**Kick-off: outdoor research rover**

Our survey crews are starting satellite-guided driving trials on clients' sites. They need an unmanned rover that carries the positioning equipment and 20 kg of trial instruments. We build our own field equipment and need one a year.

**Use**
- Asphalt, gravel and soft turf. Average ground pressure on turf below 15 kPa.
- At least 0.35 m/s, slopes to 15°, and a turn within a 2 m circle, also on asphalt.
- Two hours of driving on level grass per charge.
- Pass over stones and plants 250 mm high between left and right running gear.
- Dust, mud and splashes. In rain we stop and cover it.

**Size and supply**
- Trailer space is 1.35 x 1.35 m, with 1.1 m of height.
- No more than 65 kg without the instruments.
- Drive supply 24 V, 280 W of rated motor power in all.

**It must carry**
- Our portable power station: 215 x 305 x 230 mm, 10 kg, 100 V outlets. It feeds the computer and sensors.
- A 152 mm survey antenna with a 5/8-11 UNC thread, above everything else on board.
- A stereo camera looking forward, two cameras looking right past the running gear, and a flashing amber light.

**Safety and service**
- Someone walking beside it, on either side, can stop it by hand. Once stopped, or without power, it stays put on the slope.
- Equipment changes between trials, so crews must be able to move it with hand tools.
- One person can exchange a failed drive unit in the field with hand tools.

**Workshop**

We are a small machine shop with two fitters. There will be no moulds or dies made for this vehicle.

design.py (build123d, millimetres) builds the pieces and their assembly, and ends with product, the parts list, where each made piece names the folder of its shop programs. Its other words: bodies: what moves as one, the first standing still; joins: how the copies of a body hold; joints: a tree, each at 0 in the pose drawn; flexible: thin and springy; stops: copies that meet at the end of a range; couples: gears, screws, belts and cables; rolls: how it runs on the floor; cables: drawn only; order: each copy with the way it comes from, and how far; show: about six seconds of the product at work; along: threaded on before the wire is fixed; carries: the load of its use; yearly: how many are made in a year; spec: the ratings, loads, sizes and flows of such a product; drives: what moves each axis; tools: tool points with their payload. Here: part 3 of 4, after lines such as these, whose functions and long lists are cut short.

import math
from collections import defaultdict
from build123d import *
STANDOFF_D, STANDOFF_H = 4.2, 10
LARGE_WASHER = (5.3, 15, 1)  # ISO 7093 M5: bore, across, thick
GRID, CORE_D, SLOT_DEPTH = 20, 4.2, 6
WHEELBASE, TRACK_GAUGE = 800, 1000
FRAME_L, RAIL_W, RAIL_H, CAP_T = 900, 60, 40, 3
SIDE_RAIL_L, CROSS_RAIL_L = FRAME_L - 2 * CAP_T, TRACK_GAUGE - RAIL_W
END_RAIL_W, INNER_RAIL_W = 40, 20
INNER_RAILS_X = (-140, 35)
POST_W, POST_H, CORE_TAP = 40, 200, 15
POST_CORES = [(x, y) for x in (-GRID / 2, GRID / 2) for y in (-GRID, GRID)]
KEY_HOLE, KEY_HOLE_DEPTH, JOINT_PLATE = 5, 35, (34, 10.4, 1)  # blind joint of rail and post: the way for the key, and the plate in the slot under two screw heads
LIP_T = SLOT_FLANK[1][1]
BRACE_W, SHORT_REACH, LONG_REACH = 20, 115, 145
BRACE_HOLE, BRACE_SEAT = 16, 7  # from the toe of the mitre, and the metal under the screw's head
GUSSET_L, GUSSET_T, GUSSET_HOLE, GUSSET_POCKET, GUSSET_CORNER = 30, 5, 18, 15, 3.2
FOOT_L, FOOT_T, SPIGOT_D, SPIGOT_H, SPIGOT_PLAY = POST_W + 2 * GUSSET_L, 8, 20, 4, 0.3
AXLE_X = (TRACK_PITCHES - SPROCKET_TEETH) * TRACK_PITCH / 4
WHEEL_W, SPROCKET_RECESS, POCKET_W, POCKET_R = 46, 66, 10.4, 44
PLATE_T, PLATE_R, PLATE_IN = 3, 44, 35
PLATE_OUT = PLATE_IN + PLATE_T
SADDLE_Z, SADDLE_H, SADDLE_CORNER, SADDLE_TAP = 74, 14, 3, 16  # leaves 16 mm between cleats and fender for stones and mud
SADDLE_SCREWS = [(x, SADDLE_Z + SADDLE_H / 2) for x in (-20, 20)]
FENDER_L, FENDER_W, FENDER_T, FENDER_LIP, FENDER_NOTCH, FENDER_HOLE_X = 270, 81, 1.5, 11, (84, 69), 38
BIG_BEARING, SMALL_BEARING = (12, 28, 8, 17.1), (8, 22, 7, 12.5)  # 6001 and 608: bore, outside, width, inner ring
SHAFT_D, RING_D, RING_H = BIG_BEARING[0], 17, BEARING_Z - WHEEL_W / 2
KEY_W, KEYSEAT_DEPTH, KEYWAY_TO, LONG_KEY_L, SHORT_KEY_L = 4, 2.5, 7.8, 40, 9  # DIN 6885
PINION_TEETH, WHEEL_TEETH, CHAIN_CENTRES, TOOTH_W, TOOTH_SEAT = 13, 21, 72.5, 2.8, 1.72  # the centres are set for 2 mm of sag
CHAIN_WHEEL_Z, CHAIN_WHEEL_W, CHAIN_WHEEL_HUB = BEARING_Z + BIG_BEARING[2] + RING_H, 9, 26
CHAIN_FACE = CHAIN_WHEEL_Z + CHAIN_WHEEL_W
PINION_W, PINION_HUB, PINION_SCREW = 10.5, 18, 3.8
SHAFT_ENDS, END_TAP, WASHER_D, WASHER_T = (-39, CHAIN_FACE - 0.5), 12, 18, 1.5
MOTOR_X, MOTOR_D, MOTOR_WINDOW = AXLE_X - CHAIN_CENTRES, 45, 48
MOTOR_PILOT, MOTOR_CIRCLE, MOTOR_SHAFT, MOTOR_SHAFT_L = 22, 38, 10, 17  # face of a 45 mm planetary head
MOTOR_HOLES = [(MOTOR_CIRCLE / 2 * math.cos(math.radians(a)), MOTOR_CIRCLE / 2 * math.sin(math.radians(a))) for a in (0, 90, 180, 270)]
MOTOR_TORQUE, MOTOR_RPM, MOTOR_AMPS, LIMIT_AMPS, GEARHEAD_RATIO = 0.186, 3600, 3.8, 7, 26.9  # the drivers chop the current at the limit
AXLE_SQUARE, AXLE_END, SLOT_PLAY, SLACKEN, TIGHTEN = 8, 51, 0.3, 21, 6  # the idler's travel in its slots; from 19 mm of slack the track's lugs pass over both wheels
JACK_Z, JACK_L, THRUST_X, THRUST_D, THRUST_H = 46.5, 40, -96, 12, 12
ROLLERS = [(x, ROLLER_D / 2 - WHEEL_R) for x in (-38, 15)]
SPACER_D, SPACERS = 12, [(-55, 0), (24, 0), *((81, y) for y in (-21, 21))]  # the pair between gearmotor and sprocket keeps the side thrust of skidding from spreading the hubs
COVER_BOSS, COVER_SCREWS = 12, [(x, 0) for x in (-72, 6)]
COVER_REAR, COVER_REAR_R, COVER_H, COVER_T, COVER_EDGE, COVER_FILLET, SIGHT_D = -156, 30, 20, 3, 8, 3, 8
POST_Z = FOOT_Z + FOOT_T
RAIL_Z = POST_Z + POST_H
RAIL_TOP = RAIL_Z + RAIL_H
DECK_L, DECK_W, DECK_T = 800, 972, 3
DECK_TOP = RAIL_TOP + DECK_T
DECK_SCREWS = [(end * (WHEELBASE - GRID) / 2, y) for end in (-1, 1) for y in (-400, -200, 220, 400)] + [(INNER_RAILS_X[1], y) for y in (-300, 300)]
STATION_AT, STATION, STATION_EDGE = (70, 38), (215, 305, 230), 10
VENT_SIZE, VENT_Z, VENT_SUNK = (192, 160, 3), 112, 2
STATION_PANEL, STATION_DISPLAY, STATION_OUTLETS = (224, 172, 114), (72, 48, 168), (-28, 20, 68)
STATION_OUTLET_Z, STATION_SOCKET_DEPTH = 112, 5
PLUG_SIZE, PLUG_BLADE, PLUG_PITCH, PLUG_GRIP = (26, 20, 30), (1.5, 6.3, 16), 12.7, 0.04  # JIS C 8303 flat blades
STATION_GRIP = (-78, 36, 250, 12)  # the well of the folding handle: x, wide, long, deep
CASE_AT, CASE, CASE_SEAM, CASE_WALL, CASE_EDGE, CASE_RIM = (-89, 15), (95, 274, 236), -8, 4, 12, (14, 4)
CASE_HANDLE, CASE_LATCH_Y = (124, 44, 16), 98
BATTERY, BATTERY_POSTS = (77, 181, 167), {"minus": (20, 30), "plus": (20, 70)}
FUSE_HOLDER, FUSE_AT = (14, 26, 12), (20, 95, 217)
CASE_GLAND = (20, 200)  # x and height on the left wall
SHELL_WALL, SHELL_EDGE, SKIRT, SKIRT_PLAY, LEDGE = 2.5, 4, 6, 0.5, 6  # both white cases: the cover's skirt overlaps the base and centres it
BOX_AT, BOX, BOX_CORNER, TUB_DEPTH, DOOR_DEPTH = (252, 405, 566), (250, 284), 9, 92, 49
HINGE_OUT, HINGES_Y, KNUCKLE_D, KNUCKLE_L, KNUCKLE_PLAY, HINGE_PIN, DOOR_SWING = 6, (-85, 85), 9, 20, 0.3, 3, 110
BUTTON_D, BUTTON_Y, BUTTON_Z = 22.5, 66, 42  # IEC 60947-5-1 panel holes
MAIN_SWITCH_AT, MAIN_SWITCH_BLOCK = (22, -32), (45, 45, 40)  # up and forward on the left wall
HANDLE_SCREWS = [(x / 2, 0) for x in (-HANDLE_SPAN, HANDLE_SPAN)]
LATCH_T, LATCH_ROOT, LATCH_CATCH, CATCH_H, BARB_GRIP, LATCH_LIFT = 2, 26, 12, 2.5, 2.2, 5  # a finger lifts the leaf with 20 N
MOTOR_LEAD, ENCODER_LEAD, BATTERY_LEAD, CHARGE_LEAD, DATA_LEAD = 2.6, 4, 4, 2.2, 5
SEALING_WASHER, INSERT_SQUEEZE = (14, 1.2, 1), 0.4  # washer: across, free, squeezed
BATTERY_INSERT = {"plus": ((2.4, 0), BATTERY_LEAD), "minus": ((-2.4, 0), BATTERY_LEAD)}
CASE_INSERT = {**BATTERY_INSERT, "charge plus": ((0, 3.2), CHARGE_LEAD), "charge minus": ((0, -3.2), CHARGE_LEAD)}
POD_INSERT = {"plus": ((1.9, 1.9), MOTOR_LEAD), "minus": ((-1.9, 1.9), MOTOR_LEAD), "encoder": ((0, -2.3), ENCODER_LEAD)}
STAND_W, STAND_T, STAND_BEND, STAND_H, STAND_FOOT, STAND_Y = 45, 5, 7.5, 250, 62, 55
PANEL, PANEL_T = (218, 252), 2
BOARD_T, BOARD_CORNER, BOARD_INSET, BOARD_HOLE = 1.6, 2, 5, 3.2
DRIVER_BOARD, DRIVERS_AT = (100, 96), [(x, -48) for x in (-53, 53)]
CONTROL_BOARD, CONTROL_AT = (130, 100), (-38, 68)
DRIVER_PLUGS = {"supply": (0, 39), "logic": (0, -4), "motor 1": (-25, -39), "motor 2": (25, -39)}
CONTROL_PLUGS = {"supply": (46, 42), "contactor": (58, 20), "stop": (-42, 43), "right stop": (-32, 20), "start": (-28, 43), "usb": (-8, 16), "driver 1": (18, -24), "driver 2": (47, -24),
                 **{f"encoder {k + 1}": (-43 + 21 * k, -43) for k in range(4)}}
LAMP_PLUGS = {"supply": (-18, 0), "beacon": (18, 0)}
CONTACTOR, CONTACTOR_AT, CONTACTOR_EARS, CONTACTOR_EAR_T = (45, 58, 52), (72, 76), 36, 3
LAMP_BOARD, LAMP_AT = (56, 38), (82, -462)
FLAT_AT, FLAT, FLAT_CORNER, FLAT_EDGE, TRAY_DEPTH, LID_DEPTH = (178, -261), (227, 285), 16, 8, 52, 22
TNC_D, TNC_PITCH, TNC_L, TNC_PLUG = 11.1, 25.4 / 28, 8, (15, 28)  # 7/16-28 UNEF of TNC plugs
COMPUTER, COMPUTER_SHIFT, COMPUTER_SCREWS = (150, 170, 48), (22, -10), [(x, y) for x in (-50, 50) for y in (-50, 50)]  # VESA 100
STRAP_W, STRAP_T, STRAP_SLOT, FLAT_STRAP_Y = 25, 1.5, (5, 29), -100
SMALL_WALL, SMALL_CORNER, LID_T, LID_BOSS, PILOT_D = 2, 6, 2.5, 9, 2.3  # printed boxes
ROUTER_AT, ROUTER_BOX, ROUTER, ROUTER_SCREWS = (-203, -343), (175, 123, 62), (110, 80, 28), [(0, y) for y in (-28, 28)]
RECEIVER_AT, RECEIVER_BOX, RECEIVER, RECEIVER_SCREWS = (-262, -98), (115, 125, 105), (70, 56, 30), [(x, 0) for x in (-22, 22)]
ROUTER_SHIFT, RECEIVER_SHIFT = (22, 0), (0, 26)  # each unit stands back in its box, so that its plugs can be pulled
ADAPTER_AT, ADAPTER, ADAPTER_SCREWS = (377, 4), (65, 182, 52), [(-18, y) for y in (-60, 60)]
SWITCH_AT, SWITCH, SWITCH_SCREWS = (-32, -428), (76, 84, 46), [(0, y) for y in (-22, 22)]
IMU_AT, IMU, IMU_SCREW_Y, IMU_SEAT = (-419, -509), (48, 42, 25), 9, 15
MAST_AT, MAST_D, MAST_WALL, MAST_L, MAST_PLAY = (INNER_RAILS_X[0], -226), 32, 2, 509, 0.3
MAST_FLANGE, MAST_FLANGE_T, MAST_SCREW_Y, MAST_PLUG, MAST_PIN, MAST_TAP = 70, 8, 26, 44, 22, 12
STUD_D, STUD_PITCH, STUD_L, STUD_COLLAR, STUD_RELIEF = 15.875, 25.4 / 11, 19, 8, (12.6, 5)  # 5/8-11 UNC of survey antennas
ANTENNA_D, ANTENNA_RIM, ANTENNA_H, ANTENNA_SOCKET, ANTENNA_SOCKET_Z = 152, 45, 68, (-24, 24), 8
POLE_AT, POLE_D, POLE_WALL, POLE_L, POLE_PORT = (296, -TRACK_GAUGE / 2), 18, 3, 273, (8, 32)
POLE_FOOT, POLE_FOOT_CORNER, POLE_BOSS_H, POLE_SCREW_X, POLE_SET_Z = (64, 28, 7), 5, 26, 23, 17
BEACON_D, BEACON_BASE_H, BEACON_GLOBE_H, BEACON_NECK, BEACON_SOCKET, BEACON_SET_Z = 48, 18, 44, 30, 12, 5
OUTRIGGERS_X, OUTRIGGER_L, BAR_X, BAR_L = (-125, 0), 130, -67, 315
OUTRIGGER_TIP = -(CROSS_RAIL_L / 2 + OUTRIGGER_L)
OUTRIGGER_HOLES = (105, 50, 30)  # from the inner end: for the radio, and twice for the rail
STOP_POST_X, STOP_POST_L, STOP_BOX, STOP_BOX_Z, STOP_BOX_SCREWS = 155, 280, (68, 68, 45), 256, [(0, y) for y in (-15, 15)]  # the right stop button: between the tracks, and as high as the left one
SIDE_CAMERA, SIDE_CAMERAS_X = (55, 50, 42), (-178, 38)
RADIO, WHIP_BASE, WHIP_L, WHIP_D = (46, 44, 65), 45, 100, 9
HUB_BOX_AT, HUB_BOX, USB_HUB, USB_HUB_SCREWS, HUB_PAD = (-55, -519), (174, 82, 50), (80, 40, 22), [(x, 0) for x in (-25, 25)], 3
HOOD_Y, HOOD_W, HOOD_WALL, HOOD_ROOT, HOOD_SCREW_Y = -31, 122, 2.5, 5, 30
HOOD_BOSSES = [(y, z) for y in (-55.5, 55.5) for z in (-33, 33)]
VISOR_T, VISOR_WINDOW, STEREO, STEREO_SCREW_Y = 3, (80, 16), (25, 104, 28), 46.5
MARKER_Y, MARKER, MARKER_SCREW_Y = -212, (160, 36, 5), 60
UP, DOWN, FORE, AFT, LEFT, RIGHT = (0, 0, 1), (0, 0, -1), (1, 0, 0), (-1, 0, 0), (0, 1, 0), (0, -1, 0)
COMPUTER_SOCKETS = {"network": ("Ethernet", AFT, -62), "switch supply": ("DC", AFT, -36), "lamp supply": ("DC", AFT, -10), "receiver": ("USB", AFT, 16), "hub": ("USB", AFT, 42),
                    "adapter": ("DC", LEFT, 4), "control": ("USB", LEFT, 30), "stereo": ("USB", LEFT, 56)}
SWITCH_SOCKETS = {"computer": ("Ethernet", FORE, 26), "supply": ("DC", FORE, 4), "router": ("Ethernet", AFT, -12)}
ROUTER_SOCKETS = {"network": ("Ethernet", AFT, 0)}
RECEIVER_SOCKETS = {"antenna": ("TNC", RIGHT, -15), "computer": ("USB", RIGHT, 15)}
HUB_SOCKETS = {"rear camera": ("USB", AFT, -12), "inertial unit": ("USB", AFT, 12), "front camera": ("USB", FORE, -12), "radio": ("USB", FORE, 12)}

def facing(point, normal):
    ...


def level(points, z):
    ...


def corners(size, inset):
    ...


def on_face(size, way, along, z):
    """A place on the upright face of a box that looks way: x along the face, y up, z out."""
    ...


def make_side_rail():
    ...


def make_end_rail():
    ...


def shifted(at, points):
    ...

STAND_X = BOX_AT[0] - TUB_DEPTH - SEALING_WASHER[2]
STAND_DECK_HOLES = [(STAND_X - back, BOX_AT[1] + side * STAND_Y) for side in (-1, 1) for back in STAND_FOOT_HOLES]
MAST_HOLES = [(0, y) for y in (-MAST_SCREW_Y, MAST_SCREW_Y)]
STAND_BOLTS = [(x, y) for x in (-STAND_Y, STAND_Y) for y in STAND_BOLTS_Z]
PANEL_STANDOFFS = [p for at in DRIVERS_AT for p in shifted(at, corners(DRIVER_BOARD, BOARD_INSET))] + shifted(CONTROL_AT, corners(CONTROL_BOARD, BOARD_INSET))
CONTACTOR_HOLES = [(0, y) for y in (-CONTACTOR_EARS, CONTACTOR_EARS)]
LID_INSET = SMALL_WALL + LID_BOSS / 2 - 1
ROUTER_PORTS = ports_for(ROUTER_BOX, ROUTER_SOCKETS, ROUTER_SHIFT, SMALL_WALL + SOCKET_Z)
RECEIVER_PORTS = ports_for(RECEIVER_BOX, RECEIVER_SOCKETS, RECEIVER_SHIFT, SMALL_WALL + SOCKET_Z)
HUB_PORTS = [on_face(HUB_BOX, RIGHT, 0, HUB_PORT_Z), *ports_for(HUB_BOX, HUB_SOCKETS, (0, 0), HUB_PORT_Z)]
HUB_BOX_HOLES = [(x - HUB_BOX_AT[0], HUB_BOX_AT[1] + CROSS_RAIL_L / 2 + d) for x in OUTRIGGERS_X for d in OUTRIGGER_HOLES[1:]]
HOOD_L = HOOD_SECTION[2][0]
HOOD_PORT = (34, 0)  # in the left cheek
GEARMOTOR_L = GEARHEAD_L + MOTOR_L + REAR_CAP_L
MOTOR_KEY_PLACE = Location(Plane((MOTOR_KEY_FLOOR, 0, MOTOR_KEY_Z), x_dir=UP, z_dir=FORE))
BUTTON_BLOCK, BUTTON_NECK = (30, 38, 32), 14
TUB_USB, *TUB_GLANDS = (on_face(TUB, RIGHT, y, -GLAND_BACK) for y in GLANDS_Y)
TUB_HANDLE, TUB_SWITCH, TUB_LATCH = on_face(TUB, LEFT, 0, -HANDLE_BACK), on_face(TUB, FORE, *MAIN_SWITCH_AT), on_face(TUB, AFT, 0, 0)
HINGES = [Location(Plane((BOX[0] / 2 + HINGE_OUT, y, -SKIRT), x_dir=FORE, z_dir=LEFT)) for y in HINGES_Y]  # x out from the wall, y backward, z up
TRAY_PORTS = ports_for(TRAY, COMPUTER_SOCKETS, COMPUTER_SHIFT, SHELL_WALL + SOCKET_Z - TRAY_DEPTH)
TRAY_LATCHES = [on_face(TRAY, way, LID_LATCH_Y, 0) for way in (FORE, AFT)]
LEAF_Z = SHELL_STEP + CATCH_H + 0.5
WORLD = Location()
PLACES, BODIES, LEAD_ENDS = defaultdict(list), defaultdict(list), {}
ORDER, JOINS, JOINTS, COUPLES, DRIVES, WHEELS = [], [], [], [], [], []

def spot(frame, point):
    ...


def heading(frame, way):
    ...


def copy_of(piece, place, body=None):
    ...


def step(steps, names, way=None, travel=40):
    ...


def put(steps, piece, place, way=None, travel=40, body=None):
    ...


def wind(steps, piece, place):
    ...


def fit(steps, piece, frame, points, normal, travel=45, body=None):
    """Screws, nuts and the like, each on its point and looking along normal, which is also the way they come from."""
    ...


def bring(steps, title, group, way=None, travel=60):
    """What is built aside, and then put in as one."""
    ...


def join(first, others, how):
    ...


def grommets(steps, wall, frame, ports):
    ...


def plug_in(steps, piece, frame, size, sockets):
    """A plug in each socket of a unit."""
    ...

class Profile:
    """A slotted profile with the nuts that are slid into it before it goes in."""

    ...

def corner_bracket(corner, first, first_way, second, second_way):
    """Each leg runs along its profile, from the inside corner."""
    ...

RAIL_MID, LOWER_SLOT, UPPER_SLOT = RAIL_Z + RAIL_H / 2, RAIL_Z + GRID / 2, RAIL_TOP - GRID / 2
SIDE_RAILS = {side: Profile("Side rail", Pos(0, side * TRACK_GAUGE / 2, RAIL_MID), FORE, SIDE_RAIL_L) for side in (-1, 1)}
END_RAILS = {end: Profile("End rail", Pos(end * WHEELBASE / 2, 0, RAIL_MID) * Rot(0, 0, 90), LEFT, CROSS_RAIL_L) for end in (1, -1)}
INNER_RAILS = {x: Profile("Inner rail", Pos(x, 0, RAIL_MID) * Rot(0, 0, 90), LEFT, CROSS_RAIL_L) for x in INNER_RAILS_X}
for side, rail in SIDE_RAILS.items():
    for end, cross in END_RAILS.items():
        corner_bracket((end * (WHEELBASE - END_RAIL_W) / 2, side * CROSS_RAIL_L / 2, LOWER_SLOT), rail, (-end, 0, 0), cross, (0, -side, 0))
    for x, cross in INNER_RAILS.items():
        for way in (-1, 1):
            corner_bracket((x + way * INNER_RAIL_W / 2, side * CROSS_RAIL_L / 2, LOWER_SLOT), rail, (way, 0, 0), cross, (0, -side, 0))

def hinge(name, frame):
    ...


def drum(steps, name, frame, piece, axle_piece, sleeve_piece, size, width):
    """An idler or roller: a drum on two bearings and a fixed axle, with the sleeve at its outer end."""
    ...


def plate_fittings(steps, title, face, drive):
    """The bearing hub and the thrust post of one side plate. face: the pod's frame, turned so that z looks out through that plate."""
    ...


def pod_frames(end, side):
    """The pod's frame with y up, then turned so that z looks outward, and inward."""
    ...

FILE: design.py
def pod(name, end, side):
    upright, out, inward = pod_frames(end, side)
    steps, outside, inside = [], (0, side, 0), (0, -side, 0)
    drive, motor = f"{name} track", f"{name} motor"
    axis, motor_axis = out * Pos(AXLE_X, 0), out * Pos(MOTOR_X, 0) * Rot(0, 0, 180)
    plate_z = -side * (PLATE_IN + PLATE_T / 2)

    plate = put(steps, "Outer plate", upright * Pos(0, 0, plate_z))
    join(plate, fit(steps, "Clinch nut M5", out, level(COVER_SCREWS, PLATE_IN), DOWN, 10), "press")
    rings = [plate_fittings(steps, f"{name} outer hub", out, drive)]

    group, keyed = [], axis * Location(Plane((SHAFT_D / 2 - KEYSEAT_DEPTH, 0, 0), x_dir=UP, z_dir=FORE))
    shaft = put(group, "Drive shaft", axis, body=drive)
    put(group, "Long key", keyed, FORE, 10, drive)
    sprocket = put(group, "Track sprocket", axis, outside, 90, drive)
    put(group, "Shaft ring", axis * Pos(0, 0, WHEEL_W / 2), outside, 40, drive)
    bring(steps, f"{name} drive shaft", group, inside)
    idler = drum(steps, f"{name} idler", out * Pos(-AXLE_X, 0), "Idler", "Idler axle", "Idler sleeve", 6001, BIG_BEARING[2])
    rollers = [drum(steps, f"{name} roller {k}", upright * Pos(*at) * Rot(180 * (side > 0), 0, 0), "Road roller", "Roller axle", "Roller sleeve", 608, SMALL_BEARING[2]) for k, at in enumerate(ROLLERS, 1)]
    fit(steps, "Button screw M4x12", upright, level(ROLLERS, -side * PLATE_OUT), (0, 0, -side))
    fit(steps, "Roller sleeve", upright, level(ROLLERS, side * WHEEL_W / 2), (0, 0, side))
    fit(steps, "Idler sleeve", inward, [(-AXLE_X, 0, WHEEL_W / 2)], UP)
    fit(steps, "Plate spacer", inward, level(SPACERS, 0), UP)
    fit(steps, "Button screw M5x12", out, level(SPACERS, PLATE_OUT), UP)
    track = wind(steps, "Track", upright)  # endless, and slipped on from the side while the idler is slack

    group = []
    put(group, "Inner plate", upright * Pos(0, 0, -plate_z))
    rings.append(plate_fittings(group, f"{name} inner hub", inward, drive))
    join(shaft, rings, "press")
    bring(steps, f"{name} inner side", group, inside)
    fit(steps, "Button screw M4x12", upright, level(ROLLERS, side * PLATE_OUT), (0, 0, side))
    fit(steps, "Button screw M5x12", inward, level(SPACERS, PLATE_OUT), UP)
    gearmotor = [copy_of("Gearmotor", motor_axis * Pos(0, 0, PLATE_IN)), copy_of("Gearmotor shaft", motor_axis * Pos(0, 0, PLATE_IN), motor)]
    step(steps, gearmotor, inside, 100)
    fit(steps, "Button screw M4x8", motor_axis, level(MOTOR_HOLES, PLATE_OUT), UP)
    # Two jack screws with jam nuts set the idler along its slots; that travel is a setting, and no joint lists it
    for face in (out, inward):
        put(steps, "Nut M4", face * Location(Plane((AXLE_SQUARE / 2 - AXLE_X, 0, JACK_Z), x_dir=LEFT, z_dir=FORE)), heading(face, UP), 20)
        fit(steps, f"Button screw M4x{JACK_L}", face, [(THRUST_X - THRUST_D / 2 - JACK_L, 0, JACK_Z)], AFT)

    put(steps, "Shaft ring", axis * Pos(0, 0, CHAIN_WHEEL_Z - RING_H), outside, 20, drive)
    put(steps, "Short key", keyed * Pos(CHAIN_WHEEL_Z + SHORT_KEY_L / 2, 0), outside, 15, drive)
    chain_wheel = put(steps, "Chain wheel", axis * Pos(0, 0, CHAIN_FACE), outside, 20, drive)
    put(steps, "End washer", axis * Pos(0, 0, CHAIN_FACE), outside, 10, drive)
    fit(steps, "Button screw M4x12", axis, [(0, 0, CHAIN_FACE + WASHER_T)], UP, body=drive)
    put(steps, "Motor key", motor_axis * Pos(0, 0, PLATE_IN) * MOTOR_KEY_PLACE, heading(motor_axis, FORE), 6, motor)
    pinion = put(steps, "Chain pinion", motor_axis * Pos(0, 0, CHAIN_FACE), outside, 20, motor)
    fit(steps, "Set screw M4x4", motor_axis, [(0, MOTOR_SHAFT / 2 + 4, CHAIN_FACE - PINION_W + PINION_SCREW)], LEFT, 10, motor)
    chain = wind(steps, "Chain", axis * Pos(0, 0, CHAIN_FACE - TOOTH_W / 2))  # closed with a clip link that is left out
    put(steps, "Chain cover", out * Pos(0, 0, PLATE_OUT), outside)
    fit(steps, "Button screw M5x25", out, level(COVER_SCREWS, PLATE_OUT + COVER_H), UP)

    group, seat = [], Pos(upright.position) * Pos(0, 0, SADDLE_Z)
    put(group, "Saddle", seat)
    put(group, "Fender", seat, DOWN)
    fit(group, "Button screw M4x10", seat, [(x, 0, -FENDER_T) for x in (-FENDER_HOLE_X, FENDER_HOLE_X)], DOWN)
    bring(steps, f"{name} saddle", group, UP)
    for way in (-1, 1):
        fit(steps, "Button screw M6x16", upright, level(SADDLE_SCREWS, way * PLATE_OUT), (0, 0, way))

    hinge(drive, axis)
    hinge(motor, motor_axis)
    COUPLES.append({"follows": motor, "drive": drive, "between": [pinion, chain_wheel], "belt": chain})
    COUPLES.append({"follows": f"{name} idler", "drive": drive, "between": [idler, sprocket], "belt": track})
    COUPLES.extend({"follows": f"{name} roller {k}", "drive": drive, "between": [roller, sprocket], "belt": track} for k, roller in enumerate(rollers, 1))
    DRIVES.append({"joint": drive, "by": gearmotor, "rated": TRACK_TORQUE, "peak": TRACK_PEAK, "speed": TRACK_SPEED, "brake": True})
    WHEELS.append([drive, sprocket])
    return steps


RATIO = GEARHEAD_RATIO * WHEEL_TEETH / PINION_TEETH
TRACK_TORQUE = math.floor(MOTOR_TORQUE * RATIO * 0.77)  # N m, at 77% through gearhead and chain
TRACK_PEAK = math.floor(TRACK_TORQUE * LIMIT_AMPS / MOTOR_AMPS)
TRACK_SPEED = round(MOTOR_RPM / RATIO * 6)  # degrees a second: 0.41 m/s
CORNERS = {"front right": (1, -1), "rear right": (-1, -1), "front left": (1, 1), "rear left": (-1, 1)}


# ---------------------------------------------------------------- legs
def diagonal(piece, reach, corner, inward, post, rail):
    corner, inward = Vector(corner), Vector(inward)
    along, away = (inward + Vector(UP)).normalized(), (inward - Vector(UP)).normalized()
    put(ORDER, piece, Location(Plane(corner + away * (reach / math.sqrt(2) - BRACE_W / 2), x_dir=along, z_dir=along.cross(away))), tuple(away), 30)
    rail.screw(ORDER, "Cap screw M5x12", [corner + inward * (reach - BRACE_HOLE)], DOWN, BRACE_SEAT)
    post.screw(ORDER, "Cap screw M5x12", [corner - Vector(UP) * (reach - BRACE_HOLE)], tuple(inward), BRACE_SEAT)


for name, (end, side) in CORNERS.items():
    x, y = end * WHEELBASE / 2, side * TRACK_GAUGE / 2
    foot = Pos(x, y, POST_Z)
    post = Profile("Post", foot, UP, POST_H)
    put(post.steps, "Foot plate", foot * Pos(0, 0, -FOOT_T), DOWN)
    fit(post.steps, "Countersunk screw M5x20", foot, level(POST_CORES, -FOOT_T), DOWN)
    # The heads and their plates slide into the rail's lower slots from its end, and the key tightens them through the rail
    fit(post.steps, "Joint plate", foot, [(0, k, POST_H + LIP_T) for k in (-GRID, GRID)], UP)
    fit(post.steps, "Button screw M5x16", foot, level(POST_CORES, POST_H + LIP_T + JOINT_PLATE[2]), UP)
    bring(ORDER, f"{name} post", post.steps, (end, 0, 0), 80)
    cap = Location(Plane((end * SIDE_RAIL_L / 2, y, RAIL_MID), x_dir=UP, z_dir=(end, 0, 0)))
    join(SIDE_RAILS[side].name, [put(ORDER, "Rail cap", cap, (end, 0, 0), 12)], "press")
    bring(ORDER, f"{name} pod", pod(name, end, side), DOWN)
    for way in (-1, 1):
        gusset = foot * Rot(0, 0, 90 - 90 * way) * Pos(POST_W / 2, 0)
        put(ORDER, "Foot gusset", gusset, (way, 0, 1), 20)
        post.screw(ORDER, "Cap screw M5x10", [spot(gusset, (0, 0, GUSSET_HOLE))], (way, 0, 0), GUSSET_T)
        fit(ORDER, "Cap screw M6x25", gusset, [(GUSSET_HOLE, k, GUSSET_T) for k in (-GRID, GRID)], UP, 35)
        ORDER[-1] = {"put": ORDER[-1]["put"], "path": [[0, 0, 35], [way * 80, 0, 0]]}
    diagonal("Short brace", SHORT_REACH, (x - end * POST_W / 2, y + side * GRID, RAIL_Z), (-end, 0, 0), post, SIDE_RAILS[side])
    diagonal("Long brace", LONG_REACH, (x + end * GRID / 2, y - side * RAIL_W / 2, RAIL_Z), (0, -side, 0), post, END_RAILS[end])


# ---------------------------------------------------------------- outrigger with its cameras, radio and hub
def through_profile(points, normal):
    """Screws across a 20 x 20 profile, each on a large washer that bridges the slot."""
    fit(ORDER, "Large washer", WORLD, points, normal, 10)
    fit(ORDER, "Button screw M5x30", WORLD, [Vector(p) + Vector(normal) * LARGE_WASHER[2] for p in points], normal)


RIGHT_RAIL, FRONT_RAIL = SIDE_RAILS[-1], END_RAILS[1]
BAR_Z, BAR_Y = RAIL_Z - GRID / 2, OUTRIGGER_TIP - GRID / 2
RADIO_PLACE = Pos(OUTRIGGERS_X[0], -CROSS_RAIL_L / 2 - OUTRIGGER_HOLES[0], RAIL_Z)
HUB_PLACE = Pos(*HUB_BOX_AT, RAIL_Z - GRID - LARGE_WASHER[2]) * Rot(180, 0, 0)
arms = [Pos(x, -CROSS_RAIL_L / 2, BAR_Z) * Rot(0, 0, -90) for x in OUTRIGGERS_X]
put(ORDER, "Outrigger", arms[0], DOWN)
braced_arm = Profile("Outrigger", arms[1], RIGHT, OUTRIGGER_L)
bring(ORDER, "braced outrigger", braced_arm.steps, DOWN)
fit(ORDER, "Large washer", HUB_PLACE, level(HUB_BOX_HOLES, -LARGE_WASHER[2]), UP, 10)
grommets(ORDER, put(ORDER, "Hub box", HUB_PLACE, DOWN), HUB_PLACE, HUB_PORTS)
fit(ORDER, "Pad limiter", HUB_PLACE, level(HUB_BOX_HOLES, 0), UP, 10)
fit(ORDER, "Large washer", HUB_PLACE, level(HUB_BOX_HOLES, HUB_PAD), UP, 10)
RIGHT_RAIL.screw(ORDER, "Button screw M5x30", [spot(arm, (d, 0, GRID / 2)) for arm in arms for d in OUTRIGGER_HOLES[1:]], DOWN, GRID + HUB_PAD + 2 * LARGE_WASHER[2])
corner_bracket((OUTRIGGERS_X[1], -(TRACK_GAUGE + RAIL_W) / 2, RAIL_Z), braced_arm, RIGHT, RIGHT_RAIL, UP)
group, lid = [], HUB_PLACE * Pos(0, 0, HUB_BOX[2] - LID_T)
put(group, "Hub lid", lid)
put(group, "USB hub", lid * Rot(180, 0, 0), UP)
fit(group, "Button screw M4x8", lid, level(USB_HUB_SCREWS, LID_T), UP)
plug_in(group, "USB hub", lid * Rot(180, 0, 0), USB_HUB, HUB_SOCKETS)
bring(ORDER, "hub on its lid", group, DOWN)
fit(ORDER, "Tapping screw", lid, level(corners(HUB_BOX, LID_INSET), LID_T), UP)
put(ORDER, "Sensor bar", Pos(BAR_X, BAR_Y, BAR_Z), RIGHT)
through_profile([(x, BAR_Y - GRID / 2, BAR_Z) for x in OUTRIGGERS_X], RIGHT)
for x in SIDE_CAMERAS_X:
    put(ORDER, "Side camera", Pos(x, BAR_Y + (SIDE_CAMERA[1] - GRID) / 2, RAIL_Z - GRID), DOWN)
through_profile([(x, BAR_Y, RAIL_Z) for x in SIDE_CAMERAS_X], UP)

put(ORDER, "Radio", RADIO_PLACE, UP)
put(ORDER, "Whip", RADIO_PLACE * Pos(0, 0, RADIO[2] + WHIP_BASE), UP)
through_profile([spot(RADIO_PLACE, (0, 0, -GRID))], DOWN)

# ---------------------------------------------------------------- right stop button
STOP_POST_PLACE = Pos(STOP_POST_X, -(TRACK_GAUGE + RAIL_W + GRID) / 2, RAIL_Z)
STOP_BOX_PLACE = STOP_POST_PLACE * Location(Plane((0, -GRID / 2, STOP_BOX_Z), x_dir=FORE, z_dir=RIGHT))
put(ORDER, "Stop post", STOP_POST_PLACE, RIGHT)
RIGHT_RAIL.screw(ORDER, "Cap screw M5x12", [(STOP_POST_X, -(TRACK_GAUGE + RAIL_W) / 2, z) for z in (LOWER_SLOT, UPPER_SLOT)], RIGHT, BRACE_SEAT)
put(ORDER, "Stop box", STOP_BOX_PLACE, RIGHT)
through_profile([spot(STOP_POST_PLACE, (0, GRID / 2, STOP_BOX_Z + y)) for _, y in STOP_BOX_SCREWS], LEFT)
put(ORDER, "Stop box button", STOP_BOX_PLACE * Pos(0, 0, STOP_BOX[2]), RIGHT)

# ---------------------------------------------------------------- front rail: camera hood and marker
FRONT_X = (WHEELBASE + END_RAIL_W) / 2
HOOD_PLACE = Pos(FRONT_X, HOOD_Y, UPPER_SLOT)
grommets(ORDER, put(ORDER, "Camera hood", HOOD_PLACE, FORE), HOOD_PLACE, [facing((HOOD_PORT[0], HOOD_W / 2, HOOD_PORT[1]), LEFT)])
FRONT_RAIL.screw(ORDER, "Button screw M5x10", [(FRONT_X, HOOD_Y + y, UPPER_SLOT) for y in (-HOOD_SCREW_Y, HOOD_SCREW_Y)], FORE, HOOD_ROOT)
group, visor = [], HOOD_PLACE * Location(Plane.YZ.offset(HOOD_L))
put(group, "Camera plate", visor)
put(group, "Stereo camera", visor, AFT)
fit(group, "Button screw M3x8", visor, [(x, 0, VISOR_T) for x in (-STEREO_SCREW_Y, STEREO_SCREW_Y)], UP)
bring(ORDER, "stereo camera on its plate", group, FORE)
fit(ORDER, "Tapping screw", visor, level(HOOD_BOSSES, VISOR_T), UP)
put(ORDER, "Marker strip", Pos(0, MARKER_Y, RAIL_MID) * Location(Plane.YZ.offset(FRONT_X)), FORE)
FRONT_RAIL.screw(ORDER, "Button screw M5x10", [(FRONT_X, MARKER_Y + y, UPPER_SLOT) for y in (-MARKER_SCREW_Y, MARKER_SCREW_Y)], FORE, MARKER[2])


# ---------------------------------------------------------------- deck
def on_deck(at):
    return Pos(*at, DECK_TOP)


def standoffs(steps, sheet, frame, points):
    """Self-clinching standoffs, pressed in from the sheet's far face, which is z = 0 of frame."""
    names = [copy_of("Standoff", frame * Pos(*p)) for p in points]
    step(steps, names, heading(frame, DOWN), 15)
    join(sheet, names, "press")


def board(steps, piece, frame, size):
    put(steps, piece, frame, heading(frame, UP))
    fit(steps, "Button screw M3x6", frame, level(corners(size, BOARD_INSET), BOARD_T), UP)


def screwed_down(piece, at, points, floor=0):
    """A unit on the deck, or on the floor of its box, with screws from below. Gives its place."""
    place = on_deck(at) * Pos(0, 0, floor)
    put(ORDER, piece, place, UP, 120)
    fit(ORDER, "Button screw M4x10", on_deck(at), level(points, -DECK_T), DOWN)
    return place


group = []
DECK = put(group, "Deck", Pos(0, 0, RAIL_TOP))
standoffs(group, DECK, Pos(*LAMP_AT, RAIL_TOP), corners(LAMP_BOARD, BOARD_INSET))
bring(ORDER, "deck", group, UP)
for x, cross in [(end * (WHEELBASE - GRID) / 2, rail) for end, rail in END_RAILS.items()] + [(INNER_RAILS_X[1], INNER_RAILS[INNER_RAILS_X[1]])]:
    cross.screw(ORDER, "Button screw M5x8", level([p for p in DECK_SCREWS if p[0] == x], RAIL_TOP), UP, DECK_T)
LAMP_PLACE = Pos(*LAMP_AT, RAIL_TOP + STANDOFF_H)
board(ORDER, "Lamp board", LAMP_PLACE, LAMP_BOARD)
put(ORDER, "Inertial unit", Pos(*IMU_AT, RAIL_TOP), UP)
RIGHT_RAIL.screw(ORDER, "Cap screw M5x20", [(IMU_AT[0], IMU_AT[1] + IMU_SCREW_Y, RAIL_TOP)], UP, IMU_SEAT)
plug_in(ORDER, "Network switch", screwed_down("Network switch", SWITCH_AT, SWITCH_SCREWS), SWITCH, SWITCH_SOCKETS)
screwed_down("Mains adapter", ADAPTER_AT, ADAPTER_SCREWS)

# ---------------------------------------------------------------- mast and beacon
MAST_PLACE = on_deck(MAST_AT) * Pos(0, 0, MAST_FLANGE_T)
ANTENNA_PLACE = MAST_PLACE * Pos(0, 0, MAST_L + STUD_COLLAR)
put(ORDER, "Mast foot", MAST_PLACE, UP)
INNER_RAILS[MAST_AT[0]].screw(ORDER, "Cap screw M5x16", level(shifted(MAST_AT, MAST_HOLES), RAIL_TOP), UP, DECK_T + MAST_FLANGE_T)
put(ORDER, "Mast", MAST_PLACE, UP, 60)
put(ORDER, "Antenna stud", MAST_PLACE * Pos(0, 0, MAST_L), UP, 60)
fit(ORDER, "Button screw M5x12", MAST_PLACE, [(-MAST_D / 2, 0, z) for z in (MAST_PIN, MAST_L - MAST_PIN)], AFT)
put(ORDER, "Antenna base", ANTENNA_PLACE, UP)
put(ORDER, "Antenna dome", ANTENNA_PLACE * Pos(0, 0, ANTENNA_RIM), UP)
ANTENNA_PLUG = ANTENNA_PLACE * facing((*ANTENNA_SOCKET, ANTENNA_SOCKET_Z + TNC_L), DOWN)
put(ORDER, "TNC plug", ANTENNA_PLUG, DOWN, 16)

POLE_PLACE = Pos(*POLE_AT, RAIL_TOP + POLE_FOOT[2])
BEACON_PLACE = POLE_PLACE * Pos(0, 0, POLE_L - BEACON_SOCKET)
put(ORDER, "Pole foot", Pos(*POLE_AT, RAIL_TOP), UP)
RIGHT_RAIL.screw(ORDER, "Cap screw M5x12", [(POLE_AT[0] + x, POLE_AT[1], RAIL_TOP) for x in (-POLE_SCREW_X, POLE_SCREW_X)], UP, POLE_FOOT[2])
pole = put(ORDER, "Beacon pole", POLE_PLACE, UP)
join(pole, [put(ORDER, "Pole bush", POLE_PLACE * facing((0, POLE_D / 2, POLE_PORT[1]), LEFT), LEFT, 8)], "press")
fit(ORDER, "Set screw M4x5", Pos(*POLE_AT, RAIL_TOP), [(0, -POLE_D / 2 - 5, POLE_SET_Z)], RIGHT)
put(ORDER, "Beacon base", BEACON_PLACE, UP)
fit(ORDER, "Set screw M4x6", BEACON_PLACE, [(-POLE_D / 2 - 6, 0, BEACON_SET_Z)], AFT)
put(ORDER, "Beacon globe", BEACON_PLACE * Pos(0, 0, BEACON_BASE_H), UP)

# ---------------------------------------------------------------- small boxes and the computer's case
for title, at, size, ports, inner, shift, inner_size, screws, sockets in (
    ("Router", ROUTER_AT, ROUTER_BOX, ROUTER_PORTS, "Mobile router", ROUTER_SHIFT, ROUTER, ROUTER_SCREWS, ROUTER_SOCKETS),
    ("Receiver", RECEIVER_AT, RECEIVER_BOX, RECEIVER_PORTS, "Satellite receiver", RECEIVER_SHIFT, RECEIVER, RECEIVER_SCREWS, RECEIVER_SOCKETS),
):
    box = put(ORDER, f"{title} box", on_deck(at), UP)
    plug_in(ORDER, inner, screwed_down(inner, *shifted(at, [shift]), screws, SMALL_WALL), inner_size, sockets)
    grommets(ORDER, box, on_deck(at), ports)
    lid = on_deck(at) * Pos(0, 0, size[2] - LID_T)
    put(ORDER, f"{title} lid", lid, UP)
    fit(ORDER, "Tapping screw", lid, level(corners(size, LID_INSET), LID_T), UP)
join(DECK, [wind(ORDER, "Router strap", on_deck(ROUTER_AT) * Rot(0, 0, 90))], "tie")

TRAY_PLACE = on_deck(FLAT_AT) * Pos(0, 0, TRAY_DEPTH)
group = []
tray = put(group, "Computer tray", TRAY_PLACE)
latches = [put(group, "Lid latch", TRAY_PLACE * place, heading(TRAY_PLACE * place, UP), 10) for place in TRAY_LATCHES]
bring(ORDER, "computer tray", group, UP)
plug_in(ORDER, "Computer", screwed_down("Computer", *shifted(FLAT_AT, [COMPUTER_SHIFT]), COMPUTER_SCREWS, SHELL_WALL), COMPUTER, COMPUTER_SOCKETS)
grommets(ORDER, tray, TRAY_PLACE, TRAY_PORTS)
group = []
lid = put(group, "Computer lid", TRAY_PLACE)
put(group, "Lid seal", TRAY_PLACE, DOWN, 15)
bring(ORDER, "computer lid", group, UP)
join(lid, latches, "snap")
join(wind(ORDER, "Computer strap", on_deck(FLAT_AT) * Pos(0, FLAT_STRAP_Y)), [DECK, lid], "tie")


# ---------------------------------------------------------------- control box
def gland(steps, place, wall, insert):
    body = put(steps, "Cable gland", place, heading(place, UP), 20)
    put(steps, "Gland nut", place * Pos(0, 0, -wall) * Rot(180, 0, 0), heading(place, DOWN), 12)
    join(body, [put(steps, insert, place, heading(place, UP), 14)], "press")


BOX_PLACE = Location(Plane(BOX_AT, x_dir=LEFT, z_dir=FORE))
PANEL_PLACE = BOX_PLACE * Pos(0, 0, SHELL_WALL - TUB_DEPTH)
DRIVER_PLACES = [PANEL_PLACE * Pos(*at, STANDOFF_H) for at in DRIVERS_AT]
CONTROL_PLACE, CONTACTOR_PLACE = (PANEL_PLACE * Pos(*at, STANDOFF_H) for at in (CONTROL_AT, CONTACTOR_AT))
BUTTON_PLACES = {title: BOX_PLACE * Pos(x, BUTTON_Z, DOOR_DEPTH) for title, x in (("Stop", -BUTTON_Y), ("Start", BUTTON_Y))}
GLAND_PLACES, LATCH_PLACE = [BOX_PLACE * place for place in TUB_GLANDS], BOX_PLACE * TUB_LATCH
group, box = [], []
panel = put(group, "Mounting panel", PANEL_PLACE)
standoffs(group, panel, PANEL_PLACE, PANEL_STANDOFFS + shifted(CONTACTOR_AT, CONTACTOR_HOLES))
join(panel, fit(group, "Clinch nut M5", PANEL_PLACE, level(STAND_BOLTS, PANEL_T), UP, 10), "press")
for place in DRIVER_PLACES:
    board(group, "Driver board", place, DRIVER_BOARD)
board(group, "Control board", CONTROL_PLACE, CONTROL_BOARD)
put(group, "Contactor", CONTACTOR_PLACE, FORE)
fit(group, "Button screw M3x8", CONTACTOR_PLACE, level(CONTACTOR_HOLES, CONTACTOR_EAR_T), UP)
tub = put(box, "Control tub", BOX_PLACE)
latch = put(box, "Door latch", LATCH_PLACE, RIGHT, 10, "door latch")
bring(box, "mounting panel", group, FORE, 120)
fit(box, "Sealing washer M5", BOX_PLACE, level(STAND_BOLTS, -TUB_DEPTH), DOWN, 10)
for y in (-STAND_Y, STAND_Y):
    put(box, "Box stand", on_deck((STAND_X, BOX_AT[1] + y)), AFT)
fit(box, "Button screw M5x16", BOX_PLACE, level(STAND_BOLTS, -TUB_DEPTH - SEALING_WASHER[2] - STAND_T), DOWN)
fit(box, "Sealing washer M4", BOX_PLACE * TUB_HANDLE, level(HANDLE_SCREWS, 0), UP, 10)
put(box, "Box handle", BOX_PLACE * TUB_HANDLE * Pos(0, 0, SEALING_WASHER[2]), UP)
fit(box, "Button screw M4x10", BOX_PLACE * TUB_HANDLE, level(HANDLE_SCREWS, -SHELL_WALL), DOWN, 20)
grommets(box, tub, BOX_PLACE, [TUB_USB])
for k, place in enumerate(GLAND_PLACES):
    gland(box, place, SHELL_WALL, "Pod gland insert" if k else "Case gland insert")
put(box, "Main switch", BOX_PLACE * TUB_SWITCH, LEFT)
put(box, "Main switch contacts", BOX_PLACE * TUB_SWITCH * Pos(0, 0, -SHELL_WALL) * Rot(180, 0, 0), RIGHT, 20)
bring(ORDER, "control box", box, UP)
fit(ORDER, "Cap screw M5x16", WORLD, level(STAND_DECK_HOLES, DECK_TOP + STAND_T), UP)
fit(ORDER, "Lock nut M5", WORLD, level(STAND_DECK_HOLES, RAIL_TOP), DOWN, 15)
group = []
door = put(group, "Control door", BOX_PLACE, body="door")
put(group, "Door seal", BOX_PLACE, AFT, 15, "door")
for title, place in BUTTON_PLACES.items():
    put(group, f"{title} button", place, FORE, body="door")
    fit(group, f"{title} contacts", place, [(0, 0, -SHELL_WALL)], DOWN, 50, "door")
bring(ORDER, "door", group, FORE)
step(ORDER, [copy_of("Hinge pin", BOX_PLACE * place) for place in HINGES], UP, 45)
JOINTS.append({"name": "door", "type": "hinge", "on": "frame", "moves": "door", "at": list((BOX_PLACE * HINGES[0]).position), "axis": list(UP), "range": [0, DOOR_SWING],
               "after": {"door latch": LATCH_LIFT}, "holds_by": [latch, door]})
STOPS = [{"joint": "door", "at": DOOR_SWING, "between": [door, tub]}]
JOINTS.append({"name": "door latch", "type": "hinge", "on": "frame", "moves": "door latch", "at": list(spot(LATCH_PLACE, (0, -LATCH_ROOT, LEAF_Z + LATCH_T / 2))), "axis": heading(LATCH_PLACE, FORE),
               "range": [0, LATCH_LIFT], "flexes": latch})

# ---------------------------------------------------------------- battery case, packed on the bench and lifted on and off shut, and power station
CASE_PLACE, STATION_PLACE = on_deck(CASE_AT), on_deck(STATION_AT)
CASE_GLAND_PLACE = CASE_PLACE * on_face(CASE, LEFT, *CASE_GLAND)
group, case = [], []
battery_case = put(case, "Battery case", CASE_PLACE)
put(case, "Case grip", CASE_PLACE * Pos(CASE_HANDLE[2] / 2, 0, CASE[2] + CASE_HANDLE[1] - 1), UP)
gland(case, CASE_GLAND_PLACE, CASE_WALL, "Case gland insert")
put(case, "Case foam", CASE_PLACE, AFT, 60)
put(case, "Battery", CASE_PLACE * Pos(0, 0, CASE_WALL), AFT, 100)
put(case, "Charge fuse", CASE_PLACE * Pos(*FUSE_AT), AFT, 45)
put(group, "Battery case lid", CASE_PLACE)
put(group, "Case lid foam", CASE_PLACE, FORE)
bring(case, "battery case lid", group, AFT, 40)
bring(ORDER, "battery case", case, UP)
join(wind(ORDER, "Case strap", CASE_PLACE), [DECK, battery_case], "tie")

group = []
station = put(group, "Power station", STATION_PLACE)
for side in (-1, 1):
    vent = Location(Plane((0, side * (STATION[1] / 2 - VENT_SUNK), VENT_Z), x_dir=(-side, 0, 0), z_dir=(0, side, 0)))
    put(group, "Station vent", STATION_PLACE * vent, (0, side, 0), 10)
sunk = STATION_PLACE * Location(Plane.YZ.offset(STATION[0] / 2 - STATION_SOCKET_DEPTH))
put(group, "Station display", sunk * Pos(0, STATION_DISPLAY[2]), FORE, 10)
handle = put(group, "Station handle", STATION_PLACE * Pos(STATION_GRIP[0], 0, STATION[2] - STATION_GRIP[3]), UP, 20)
bring(ORDER, "power station", group, UP)
join(wind(ORDER, "Station strap", STATION_PLACE), [DECK, handle], "tie")
PLUG_PLACE = sunk * Pos(STATION_OUTLETS[1], STATION_OUTLET_Z)
join(station, [put(ORDER, "Mains plug", PLUG_PLACE, FORE)], "press")


# ================================================================ cables
CABLES = []
RED, BLACK, WHITE, BLUE, ORANGE = "#c8282c rubber", "black rubber", "white rubber", "#2c9cf0 rubber", "#f07840 rubber"
PAIR = Vector(1.15, 0.9, 1)  # each lead of a pair lies so far from their common line
PLUG_TOP = BOARD_T + 2


def lead(d, finish, points, bend=60, shift=(0, 0, 0), door=None):
    """A cable along straight runs, with each corner rounded to the radius bend, or as far as its runs allow. In front of x = door it goes with the door."""
    points = [Vector(p) + Vector(shift) for p in points]
    runs = [b - a for a, b in zip(points, points[1:])]
    ways = [run.normalized() for run in runs]
    room = [run.length * (0.95 if k in (0, len(runs) - 1) else 0.5) for k, run in enumerate(runs)]
    through = [(points[0], ways[0])]
    for k, corner in enumerate(points[1:-1]):
        reach = min(bend * math.tan(math.radians(ways[k].get_angle(ways[k + 1])) / 2), room[k], room[k + 1])
        through += [(corner - ways[k] * reach, ways[k]), (corner + ways[k + 1] * reach, ways[k + 1])]
    through.append((points[-1], ways[-1]))
    through = [b for a, b in zip([None, *through], through) if a is None or (b[0] - a[0]).length > 0.5]
    CABLES.append({"d": d, "finish": finish, "through": [["door" if door and p.X > door else "frame", [round(v, 2) for v in p], [round(v, 4) for v in way]] for p, way in through]})


def moved(points, by):
    return [Vector(p) + Vector(by) for p in points]


def plugged(place, at, rise):
    """The start of a lead that stands up from a board's plug."""
    return [spot(place, (*at, PLUG_TOP)), spot(place, (*at, rise))]


def through_port(place, inside, outside, hole=(0, 0)):
    """Out through a grommet, or through one hole of a gland's insert."""
    return [spot(place, (*hole, -inside)), spot(place, (*hole, outside))]


def from_socket(piece, name, reach):
    """From the back of a plug, straight out to reach from the unit's face."""
    place, long = LEAD_ENDS[piece, name]
    return through_port(place, -long, reach)


def coil(centre, long, wide, turns, rise, start=0):
    """Corners of a hank that lies on the deck."""
    return [(centre[0] + long * math.cos(a := math.radians(start + 45 * k)), centre[1] + wide * math.sin(a), centre[2] + rise * k / 8) for k in range(round(8 * turns) + 1)]


# Pods: gland, driver board and its output, the motor pair's run to its plug, and that of the lead of encoder and brake
POD_RUNS = {
    "front right": (1, 0, "motor 1", [(370, 180, 335), (370, -270, 338), (442, -300, 338), (442, -400, 335)], (442, -400, 178), [(150, 100, 332), (125, -440, 335)], (125, -440, 245)),
    "rear right": (2, 0, "motor 2", [(-250, -250, 335), (-372, -400, 325)], (-372, -400, 190), [(100, 150, 330), (60, -440, 335), (50, -445, 150), (5, -450, 150), (0, -445, 335), (-330, -420, 335)], (-330, -420, 290)),
    "rear left": (3, 1, "motor 1", [(-150, 380, 335), (-350, 400, 325)], (-350, 400, 190), [(-150, 410, 330), (-310, 420, 335)], (-310, 420, 290)),
    "front left": (4, 1, "motor 2", [(370, 270, 338), (442, 300, 338), (442, 400, 335)], (442, 400, 178), [(370, 270, 332), (436, 300, 332), (436, 382, 332)], (436, 382, 265)),
}
ENCODER_TAILS = {"front right": [(122, -440, 58), (300, -400, 75)], "rear right": [(-330, -420, 150)], "rear left": [(-310, 420, 150)], "front left": [(436, 382, 150)]}
for number, (name, (k, driver, output, motor_run, motor_plug, encoder_run, encoder_plug)) in enumerate(POD_RUNS.items(), 1):
    cap = pod_frames(*CORNERS[name])[1] * Pos(MOTOR_X, 0, PLATE_IN - GEARMOTOR_L)
    tail = [spot(cap, (0, 0, -40)), cap.position]
    for finish, pole, beside in ((RED, "plus", PAIR), (BLACK, "minus", -PAIR)):
        head = [*moved(plugged(DRIVER_PLACES[driver], DRIVER_PLUGS[output], 46), beside), *through_port(GLAND_PLACES[k], 30, 85, POD_INSERT[pole][0])]
        lead(MOTOR_LEAD, finish, [*head, *moved([*motor_run, motor_plug], beside)], 30)
        lead(MOTOR_LEAD, finish, [motor_plug, Vector(motor_plug) - Vector(0, 0, 50), *tail], 40, beside)
    head = [*plugged(CONTROL_PLACE, CONTROL_PLUGS[f"encoder {number}"], 58), *through_port(GLAND_PLACES[k], 70, 92, POD_INSERT["encoder"][0])]
    lead(ENCODER_LEAD, BLACK, [*head, *encoder_run, encoder_plug], 40)
    lead(*((4.8, "#c8ccd2 rubber") if name == "front right" else (ENCODER_LEAD, BLACK)), [encoder_plug, *ENCODER_TAILS[name], *moved(tail, (-8, 0, 0))], 40)
    for piece, at in (("Pod plug", motor_plug), ("Encoder plug", encoder_plug)):
        put(ORDER, piece, Pos(*at), DOWN)

# Ties carry each run under the deck: the pod, which of its two runs, the corner before the tie and how far on it hangs
TIES = [("front right", 0, 1, 0.1), ("front right", 0, 1, 0.7), ("front right", 1, 1, 0.45), ("front right", 1, 1, 0.9), ("rear right", 0, 0, 0.65), ("rear right", 0, 0, 0.9),
        ("rear right", 1, 1, 0.75), ("rear right", 1, 5, 0.8), ("rear left", 0, 0, 0.4), ("rear left", 1, 1, 0.09), ("front left", 1, 0, 0.7)]
for name, run, corner, share in TIES:
    k = POD_RUNS[name][0]
    before, after = (Vector(p) for p in [spot(GLAND_PLACES[k], (0, 0, 85)), *POD_RUNS[name][3 + 2 * run]][corner:corner + 2])
    at, way = before + (after - before) * share, after - before
    join(DECK, [put(ORDER, "Cable tie", Pos(at.X, at.Y, RAIL_TOP) * Rot(0, 0, math.degrees(math.atan2(way.Y, way.X))), DOWN, 10)], "glue")

# Battery, main switch, contactor, boards and buttons
BATTERY_TOP = CASE_WALL + BATTERY[2] + 6
CONTACTOR_TOP = CONTACTOR[2] - 14
BATTERY_PLUG = Pos(CASE_AT[0] + CASE_GLAND[0], 262, 490)


def in_box(*points):
    return [spot(BOX_PLACE, p) for p in points]


def from_case(hole, inside):
    return through_port(CASE_GLAND_PLACE, inside, 75, CASE_INSERT[hole][0])


battery_in, motors_out = (spot(CONTACTOR_PLACE, (-12, y, CONTACTOR_TOP)) for y in (22, -22))
switch_in, switch_out = (through_port(BOX_PLACE * TUB_SWITCH, SHELL_WALL + MAIN_SWITCH_BLOCK[2], -85, (x, 0)) for x in (-12, 12))
for finish, pole, end in ((RED, "plus", [*in_box((-40, -40, -14)), *switch_in[::-1]]), (BLACK, "minus", plugged(DRIVER_PLACES[0], DRIVER_PLUGS["supply"], 52)[::-1])):
    post, (x, _) = spot(CASE_PLACE, (*BATTERY_POSTS[pole], BATTERY_TOP)), BATTERY_INSERT[pole][0]
    out = from_case(pole, CASE[1] / 2 - BATTERY_POSTS[pole][1])
    above, inside, below = (spot(BATTERY_PLUG, (-x, 0, z)) for z in (70, 0, -70))
    lead(BATTERY_LEAD, finish, [post, *out, above, inside], 30)
    lead(BATTERY_LEAD, finish, [inside, below, *moved([(-40, 300, 325), (150, 335, 325)], (-x, 0, -x)), *through_port(GLAND_PLACES[0], 40, 98, (x, 0))[::-1], *end], 30)
put(ORDER, "Battery plug", BATTERY_PLUG, LEFT)
lead(BATTERY_LEAD, RED, [*switch_out, *in_box((34, 70, -6)), battery_in + Vector(36, 0, 0), battery_in], 15)
for place in DRIVER_PLACES:
    lead(4, RED, [motors_out, motors_out + Vector(34, 0, 0), *(p + Vector(0, 5, 0) for p in plugged(place, DRIVER_PLUGS["supply"], 60)[::-1])], 20)
lead(4, BLACK, [*plugged(DRIVER_PLACES[0], DRIVER_PLUGS["supply"], 36), *plugged(DRIVER_PLACES[1], DRIVER_PLUGS["supply"], 36)[::-1]], 20)
lead(3.4, RED, [battery_in, battery_in + Vector(22, 0, 0), *plugged(CONTROL_PLACE, CONTROL_PLUGS["supply"], 60)[::-1]], 15)
lead(3.4, BLACK, [*plugged(DRIVER_PLACES[0], DRIVER_PLUGS["supply"], 44), *(p + Vector(0, 5, 0) for p in plugged(CONTROL_PLACE, CONTROL_PLUGS["supply"], 44)[::-1])], 15)
lead(4, "grey rubber", [*plugged(CONTROL_PLACE, CONTROL_PLUGS["contactor"], 28), spot(CONTACTOR_PLACE, (-CONTACTOR[0] / 2, 12, 28))], 15)
for number, place in enumerate(DRIVER_PLACES, 1):
    lead(4, "grey rubber", [*plugged(CONTROL_PLACE, CONTROL_PLUGS[f"driver {number}"], 28), *plugged(place, DRIVER_PLUGS["logic"], 28)[::-1]], 20)
for (title, place), x in zip(BUTTON_PLACES.items(), (100, 105)):  # each hangs in a loop along the hinge, which twists as the door swings
    back = spot(place, (0, 0, -SHELL_WALL - BUTTON_BLOCK[2] / 2)) - Vector(0, 0, BUTTON_BLOCK[1] / 2)
    loop = in_box((0, 122, -16), (x, 122, -16), (x, 60, -4), (x, -40, -4), (x, -75, 14), (x, -40, 32), (x, x - 115, 32))
    lead(3.5, "grey rubber", [*plugged(CONTROL_PLACE, CONTROL_PLUGS[title.lower()], 64), *loop, (back.X, back.Y, loop[-1].Z), back], 15, door=BOX_AT[0] + 14)
# The right stop button's two leads take the small holes beside the battery's leads, share the ties of the front right encoder lead, and rise in the post's slot
for hole, beside in (("charge plus", 1.2), ("charge minus", -1.2)):
    head = [*moved(plugged(CONTROL_PLACE, CONTROL_PLUGS["right stop"], 52), (0, beside, 0)), *through_port(GLAND_PLACES[0], 40, 50, CASE_INSERT[hole][0])]
    rise = [spot(STOP_POST_PLACE, p) for p in ((-7.4, 0, -22), (-7.4, 0, 188), (-21, 0, 200), (-21, -32, 208), (-21, -32, STOP_BOX_Z - STOP_BOX[1] / 2))]
    lead(CHARGE_LEAD, "grey rubber", [*head, *moved([(150, 100, 342), (125, -430, 342), *rise], (beside, beside, 0))], 15)
CHARGE_PLUG = (436, 172, 335)
fuse = spot(CASE_PLACE, FUSE_AT)
plus, minus = (spot(CASE_PLACE, (*BATTERY_POSTS[pole], BATTERY_TOP)) - Vector(0, 4, 0) for pole in ("plus", "minus"))
to_plug = [(-30, 240, 410), (200, 240, 402), *coil((375, 160, 402), -30, 48, 2, 9, 90), (*CHARGE_PLUG[:2], 425), Vector(CHARGE_PLUG) - Vector(0, 0, 20)]
lead(CHARGE_LEAD, RED, [plus, (plus.X, plus.Y, fuse.Z), fuse], 12)
lead(CHARGE_LEAD, RED, [fuse, fuse + Vector(0, 18, 0), *from_case("charge plus", 16), *moved(to_plug, (1.2, 0, 0))], 30)
lead(CHARGE_LEAD, ORANGE, [minus, *from_case("charge minus", CASE[1] / 2 - BATTERY_POSTS["minus"][1] + 4), *moved(to_plug, (-1.2, 0, 0))], 30)
put(ORDER, "Charge plug", Pos(*CHARGE_PLUG), FORE)

# Computer and what hangs on it


def to_computer(name, reach=100):
    return from_socket("Computer", name, reach)[::-1]


def from_lamp_board(name, reach):
    x, y = LAMP_PLUGS[name]
    return [spot(LAMP_PLACE, (math.copysign(d, x), y, BOARD_T + 3)) for d in (abs(x) + 4, reach)]


outlet = spot(PLUG_PLACE, (0, 0, PLUG_SIZE[2]))
lead(7, WHITE, [PLUG_PLACE.position, outlet + Vector(50, 0, 0), (300, 64, 428), (ADAPTER_AT[0] - ADAPTER[0] / 2, 64, 428)])
lead(DATA_LEAD, WHITE, [(ADAPTER_AT[0], ADAPTER_AT[1] + ADAPTER[1] / 2, 430), (ADAPTER_AT[0], 135, 440), (330, 150, 500), (270, 130, 480), (215, 20, 410), *to_computer("adapter", 112)], 40)
usb = spot(CONTROL_PLACE, (*CONTROL_PLUGS["usb"], PLUG_TOP))
lead(DATA_LEAD, BLUE, [usb, usb + Vector(26, 0, 0), usb + Vector(26, -60, -40), *through_port(BOX_PLACE * TUB_USB, 60, 85), (290, 200, 340), (290, 130, 410), *coil((270, -30, 404), 28, 58, 3.875, 7, 135), (236, 14, 438), *to_computer("control", 112)], 30)
stereo = [spot(HOOD_PLACE, p) for p in ((HOOD_L - STEREO[0], 0, 0), (HOOD_PORT[0], 0, 0), (HOOD_PORT[0], HOOD_W / 2 + 40, 0))]
lead(DATA_LEAD, BLACK, [*stereo, (440, 108, 408), (325, 108, 402), (312, -102, 400), (278, -102, 400), (286, -25, 402), (256, -20, 414), *to_computer("stereo", 112)], 18)
lead(DATA_LEAD, BLACK, [*from_socket("Network switch", "computer", 42), (44, -388, 452), (5, -350, 450), *to_computer("network", 112)], 18)
lead(DATA_LEAD, RED, [*from_socket("Network switch", "supply", 48), (34, -414, 450), (14, -380, 432), (-8, -335, 415), *to_computer("switch supply", 124)], 18)
lead(DATA_LEAD, BLACK, [*from_lamp_board("supply", 64), (18, -450, 450), (-20, -380, 452), (-30, -310, 430), *to_computer("lamp supply", 140)], 18)
port = POLE_PLACE * Pos(0, 0, POLE_PORT[1])
lead(3, RED, [spot(POLE_PLACE, (0, 0, POLE_L)), port.position, spot(port, (0, 50, 0)), (250, -440, 400), *from_lamp_board("beacon", 88)[::-1]], 10)
lead(DATA_LEAD, BLUE, [*from_socket("Network switch", "router", 80), *coil((-255, -470, 399), 62, 54, 6, 6, 90), (-335, -420, 435), *from_socket("Mobile router", "network", 110)[::-1]], 40)
coax = [*through_port(ANTENNA_PLUG, -TNC_PLUG[1], 70), (-128, -196, 820), (-124, -194, 690), (-152, -198, 620), (-175, -215, 535), (-290, -275, 535), (-310, -250, 470)]
lead(DATA_LEAD, BLACK, [*coax, *from_socket("Satellite receiver", "antenna", 120)[::-1]], 50)
lead(DATA_LEAD, WHITE, [*from_socket("Satellite receiver", "computer", 120), (-300, -300, 490), (-250, -320, 545), (-120, -270, 440), *to_computer("receiver", 185)], 50)

camera_back, camera_z = BAR_Y - GRID / 2 + SIDE_CAMERA[1], RAIL_Z - GRID - SIDE_CAMERA[2] / 2
uplink = through_port(HUB_PLACE * HUB_PORTS[0], (HUB_BOX[1] - USB_HUB[1]) / 2, 60)
lead(DATA_LEAD, BLACK, [*uplink, (-55, -300, 330), (-55, -260, 440), (-15, -232, 440), *to_computer("hub")], 30)
lead(DATA_LEAD, BLACK, [*from_socket("USB hub", "rear camera", 83), (SIDE_CAMERAS_X[0], camera_back, camera_z)], 20)
lead(DATA_LEAD, BLACK, [*from_socket("USB hub", "front camera", 73), (SIDE_CAMERAS_X[1] + 18, camera_back, camera_z)], 20)
lead(DATA_LEAD, BLACK, [*from_socket("USB hub", "radio", 107), (105, -545, 375), (60, -575, 400), (-60, -575, 400), spot(RADIO_PLACE, (RADIO[0] / 2, 0, 48))], 25)
lead(DATA_LEAD, BLACK, [*from_socket("USB hub", "inertial unit", 117), (-280, -400, 305), (-340, -225, 320), (-340, -225, 420), (-368, -300, 405), (-366, IMU_AT[1], 405), (IMU_AT[0] + IMU[0] / 2, IMU_AT[1], 405)], 25)


def placed(piece, shape):
    return [place * shape for place in PLACES[piece]]


if __name__ == "__main__":
    assembly = Compound(children=[
        *placed("Side rail", make_side_rail()),  # Side rail

        *placed("End rail", make_end_rail()),  # End rail
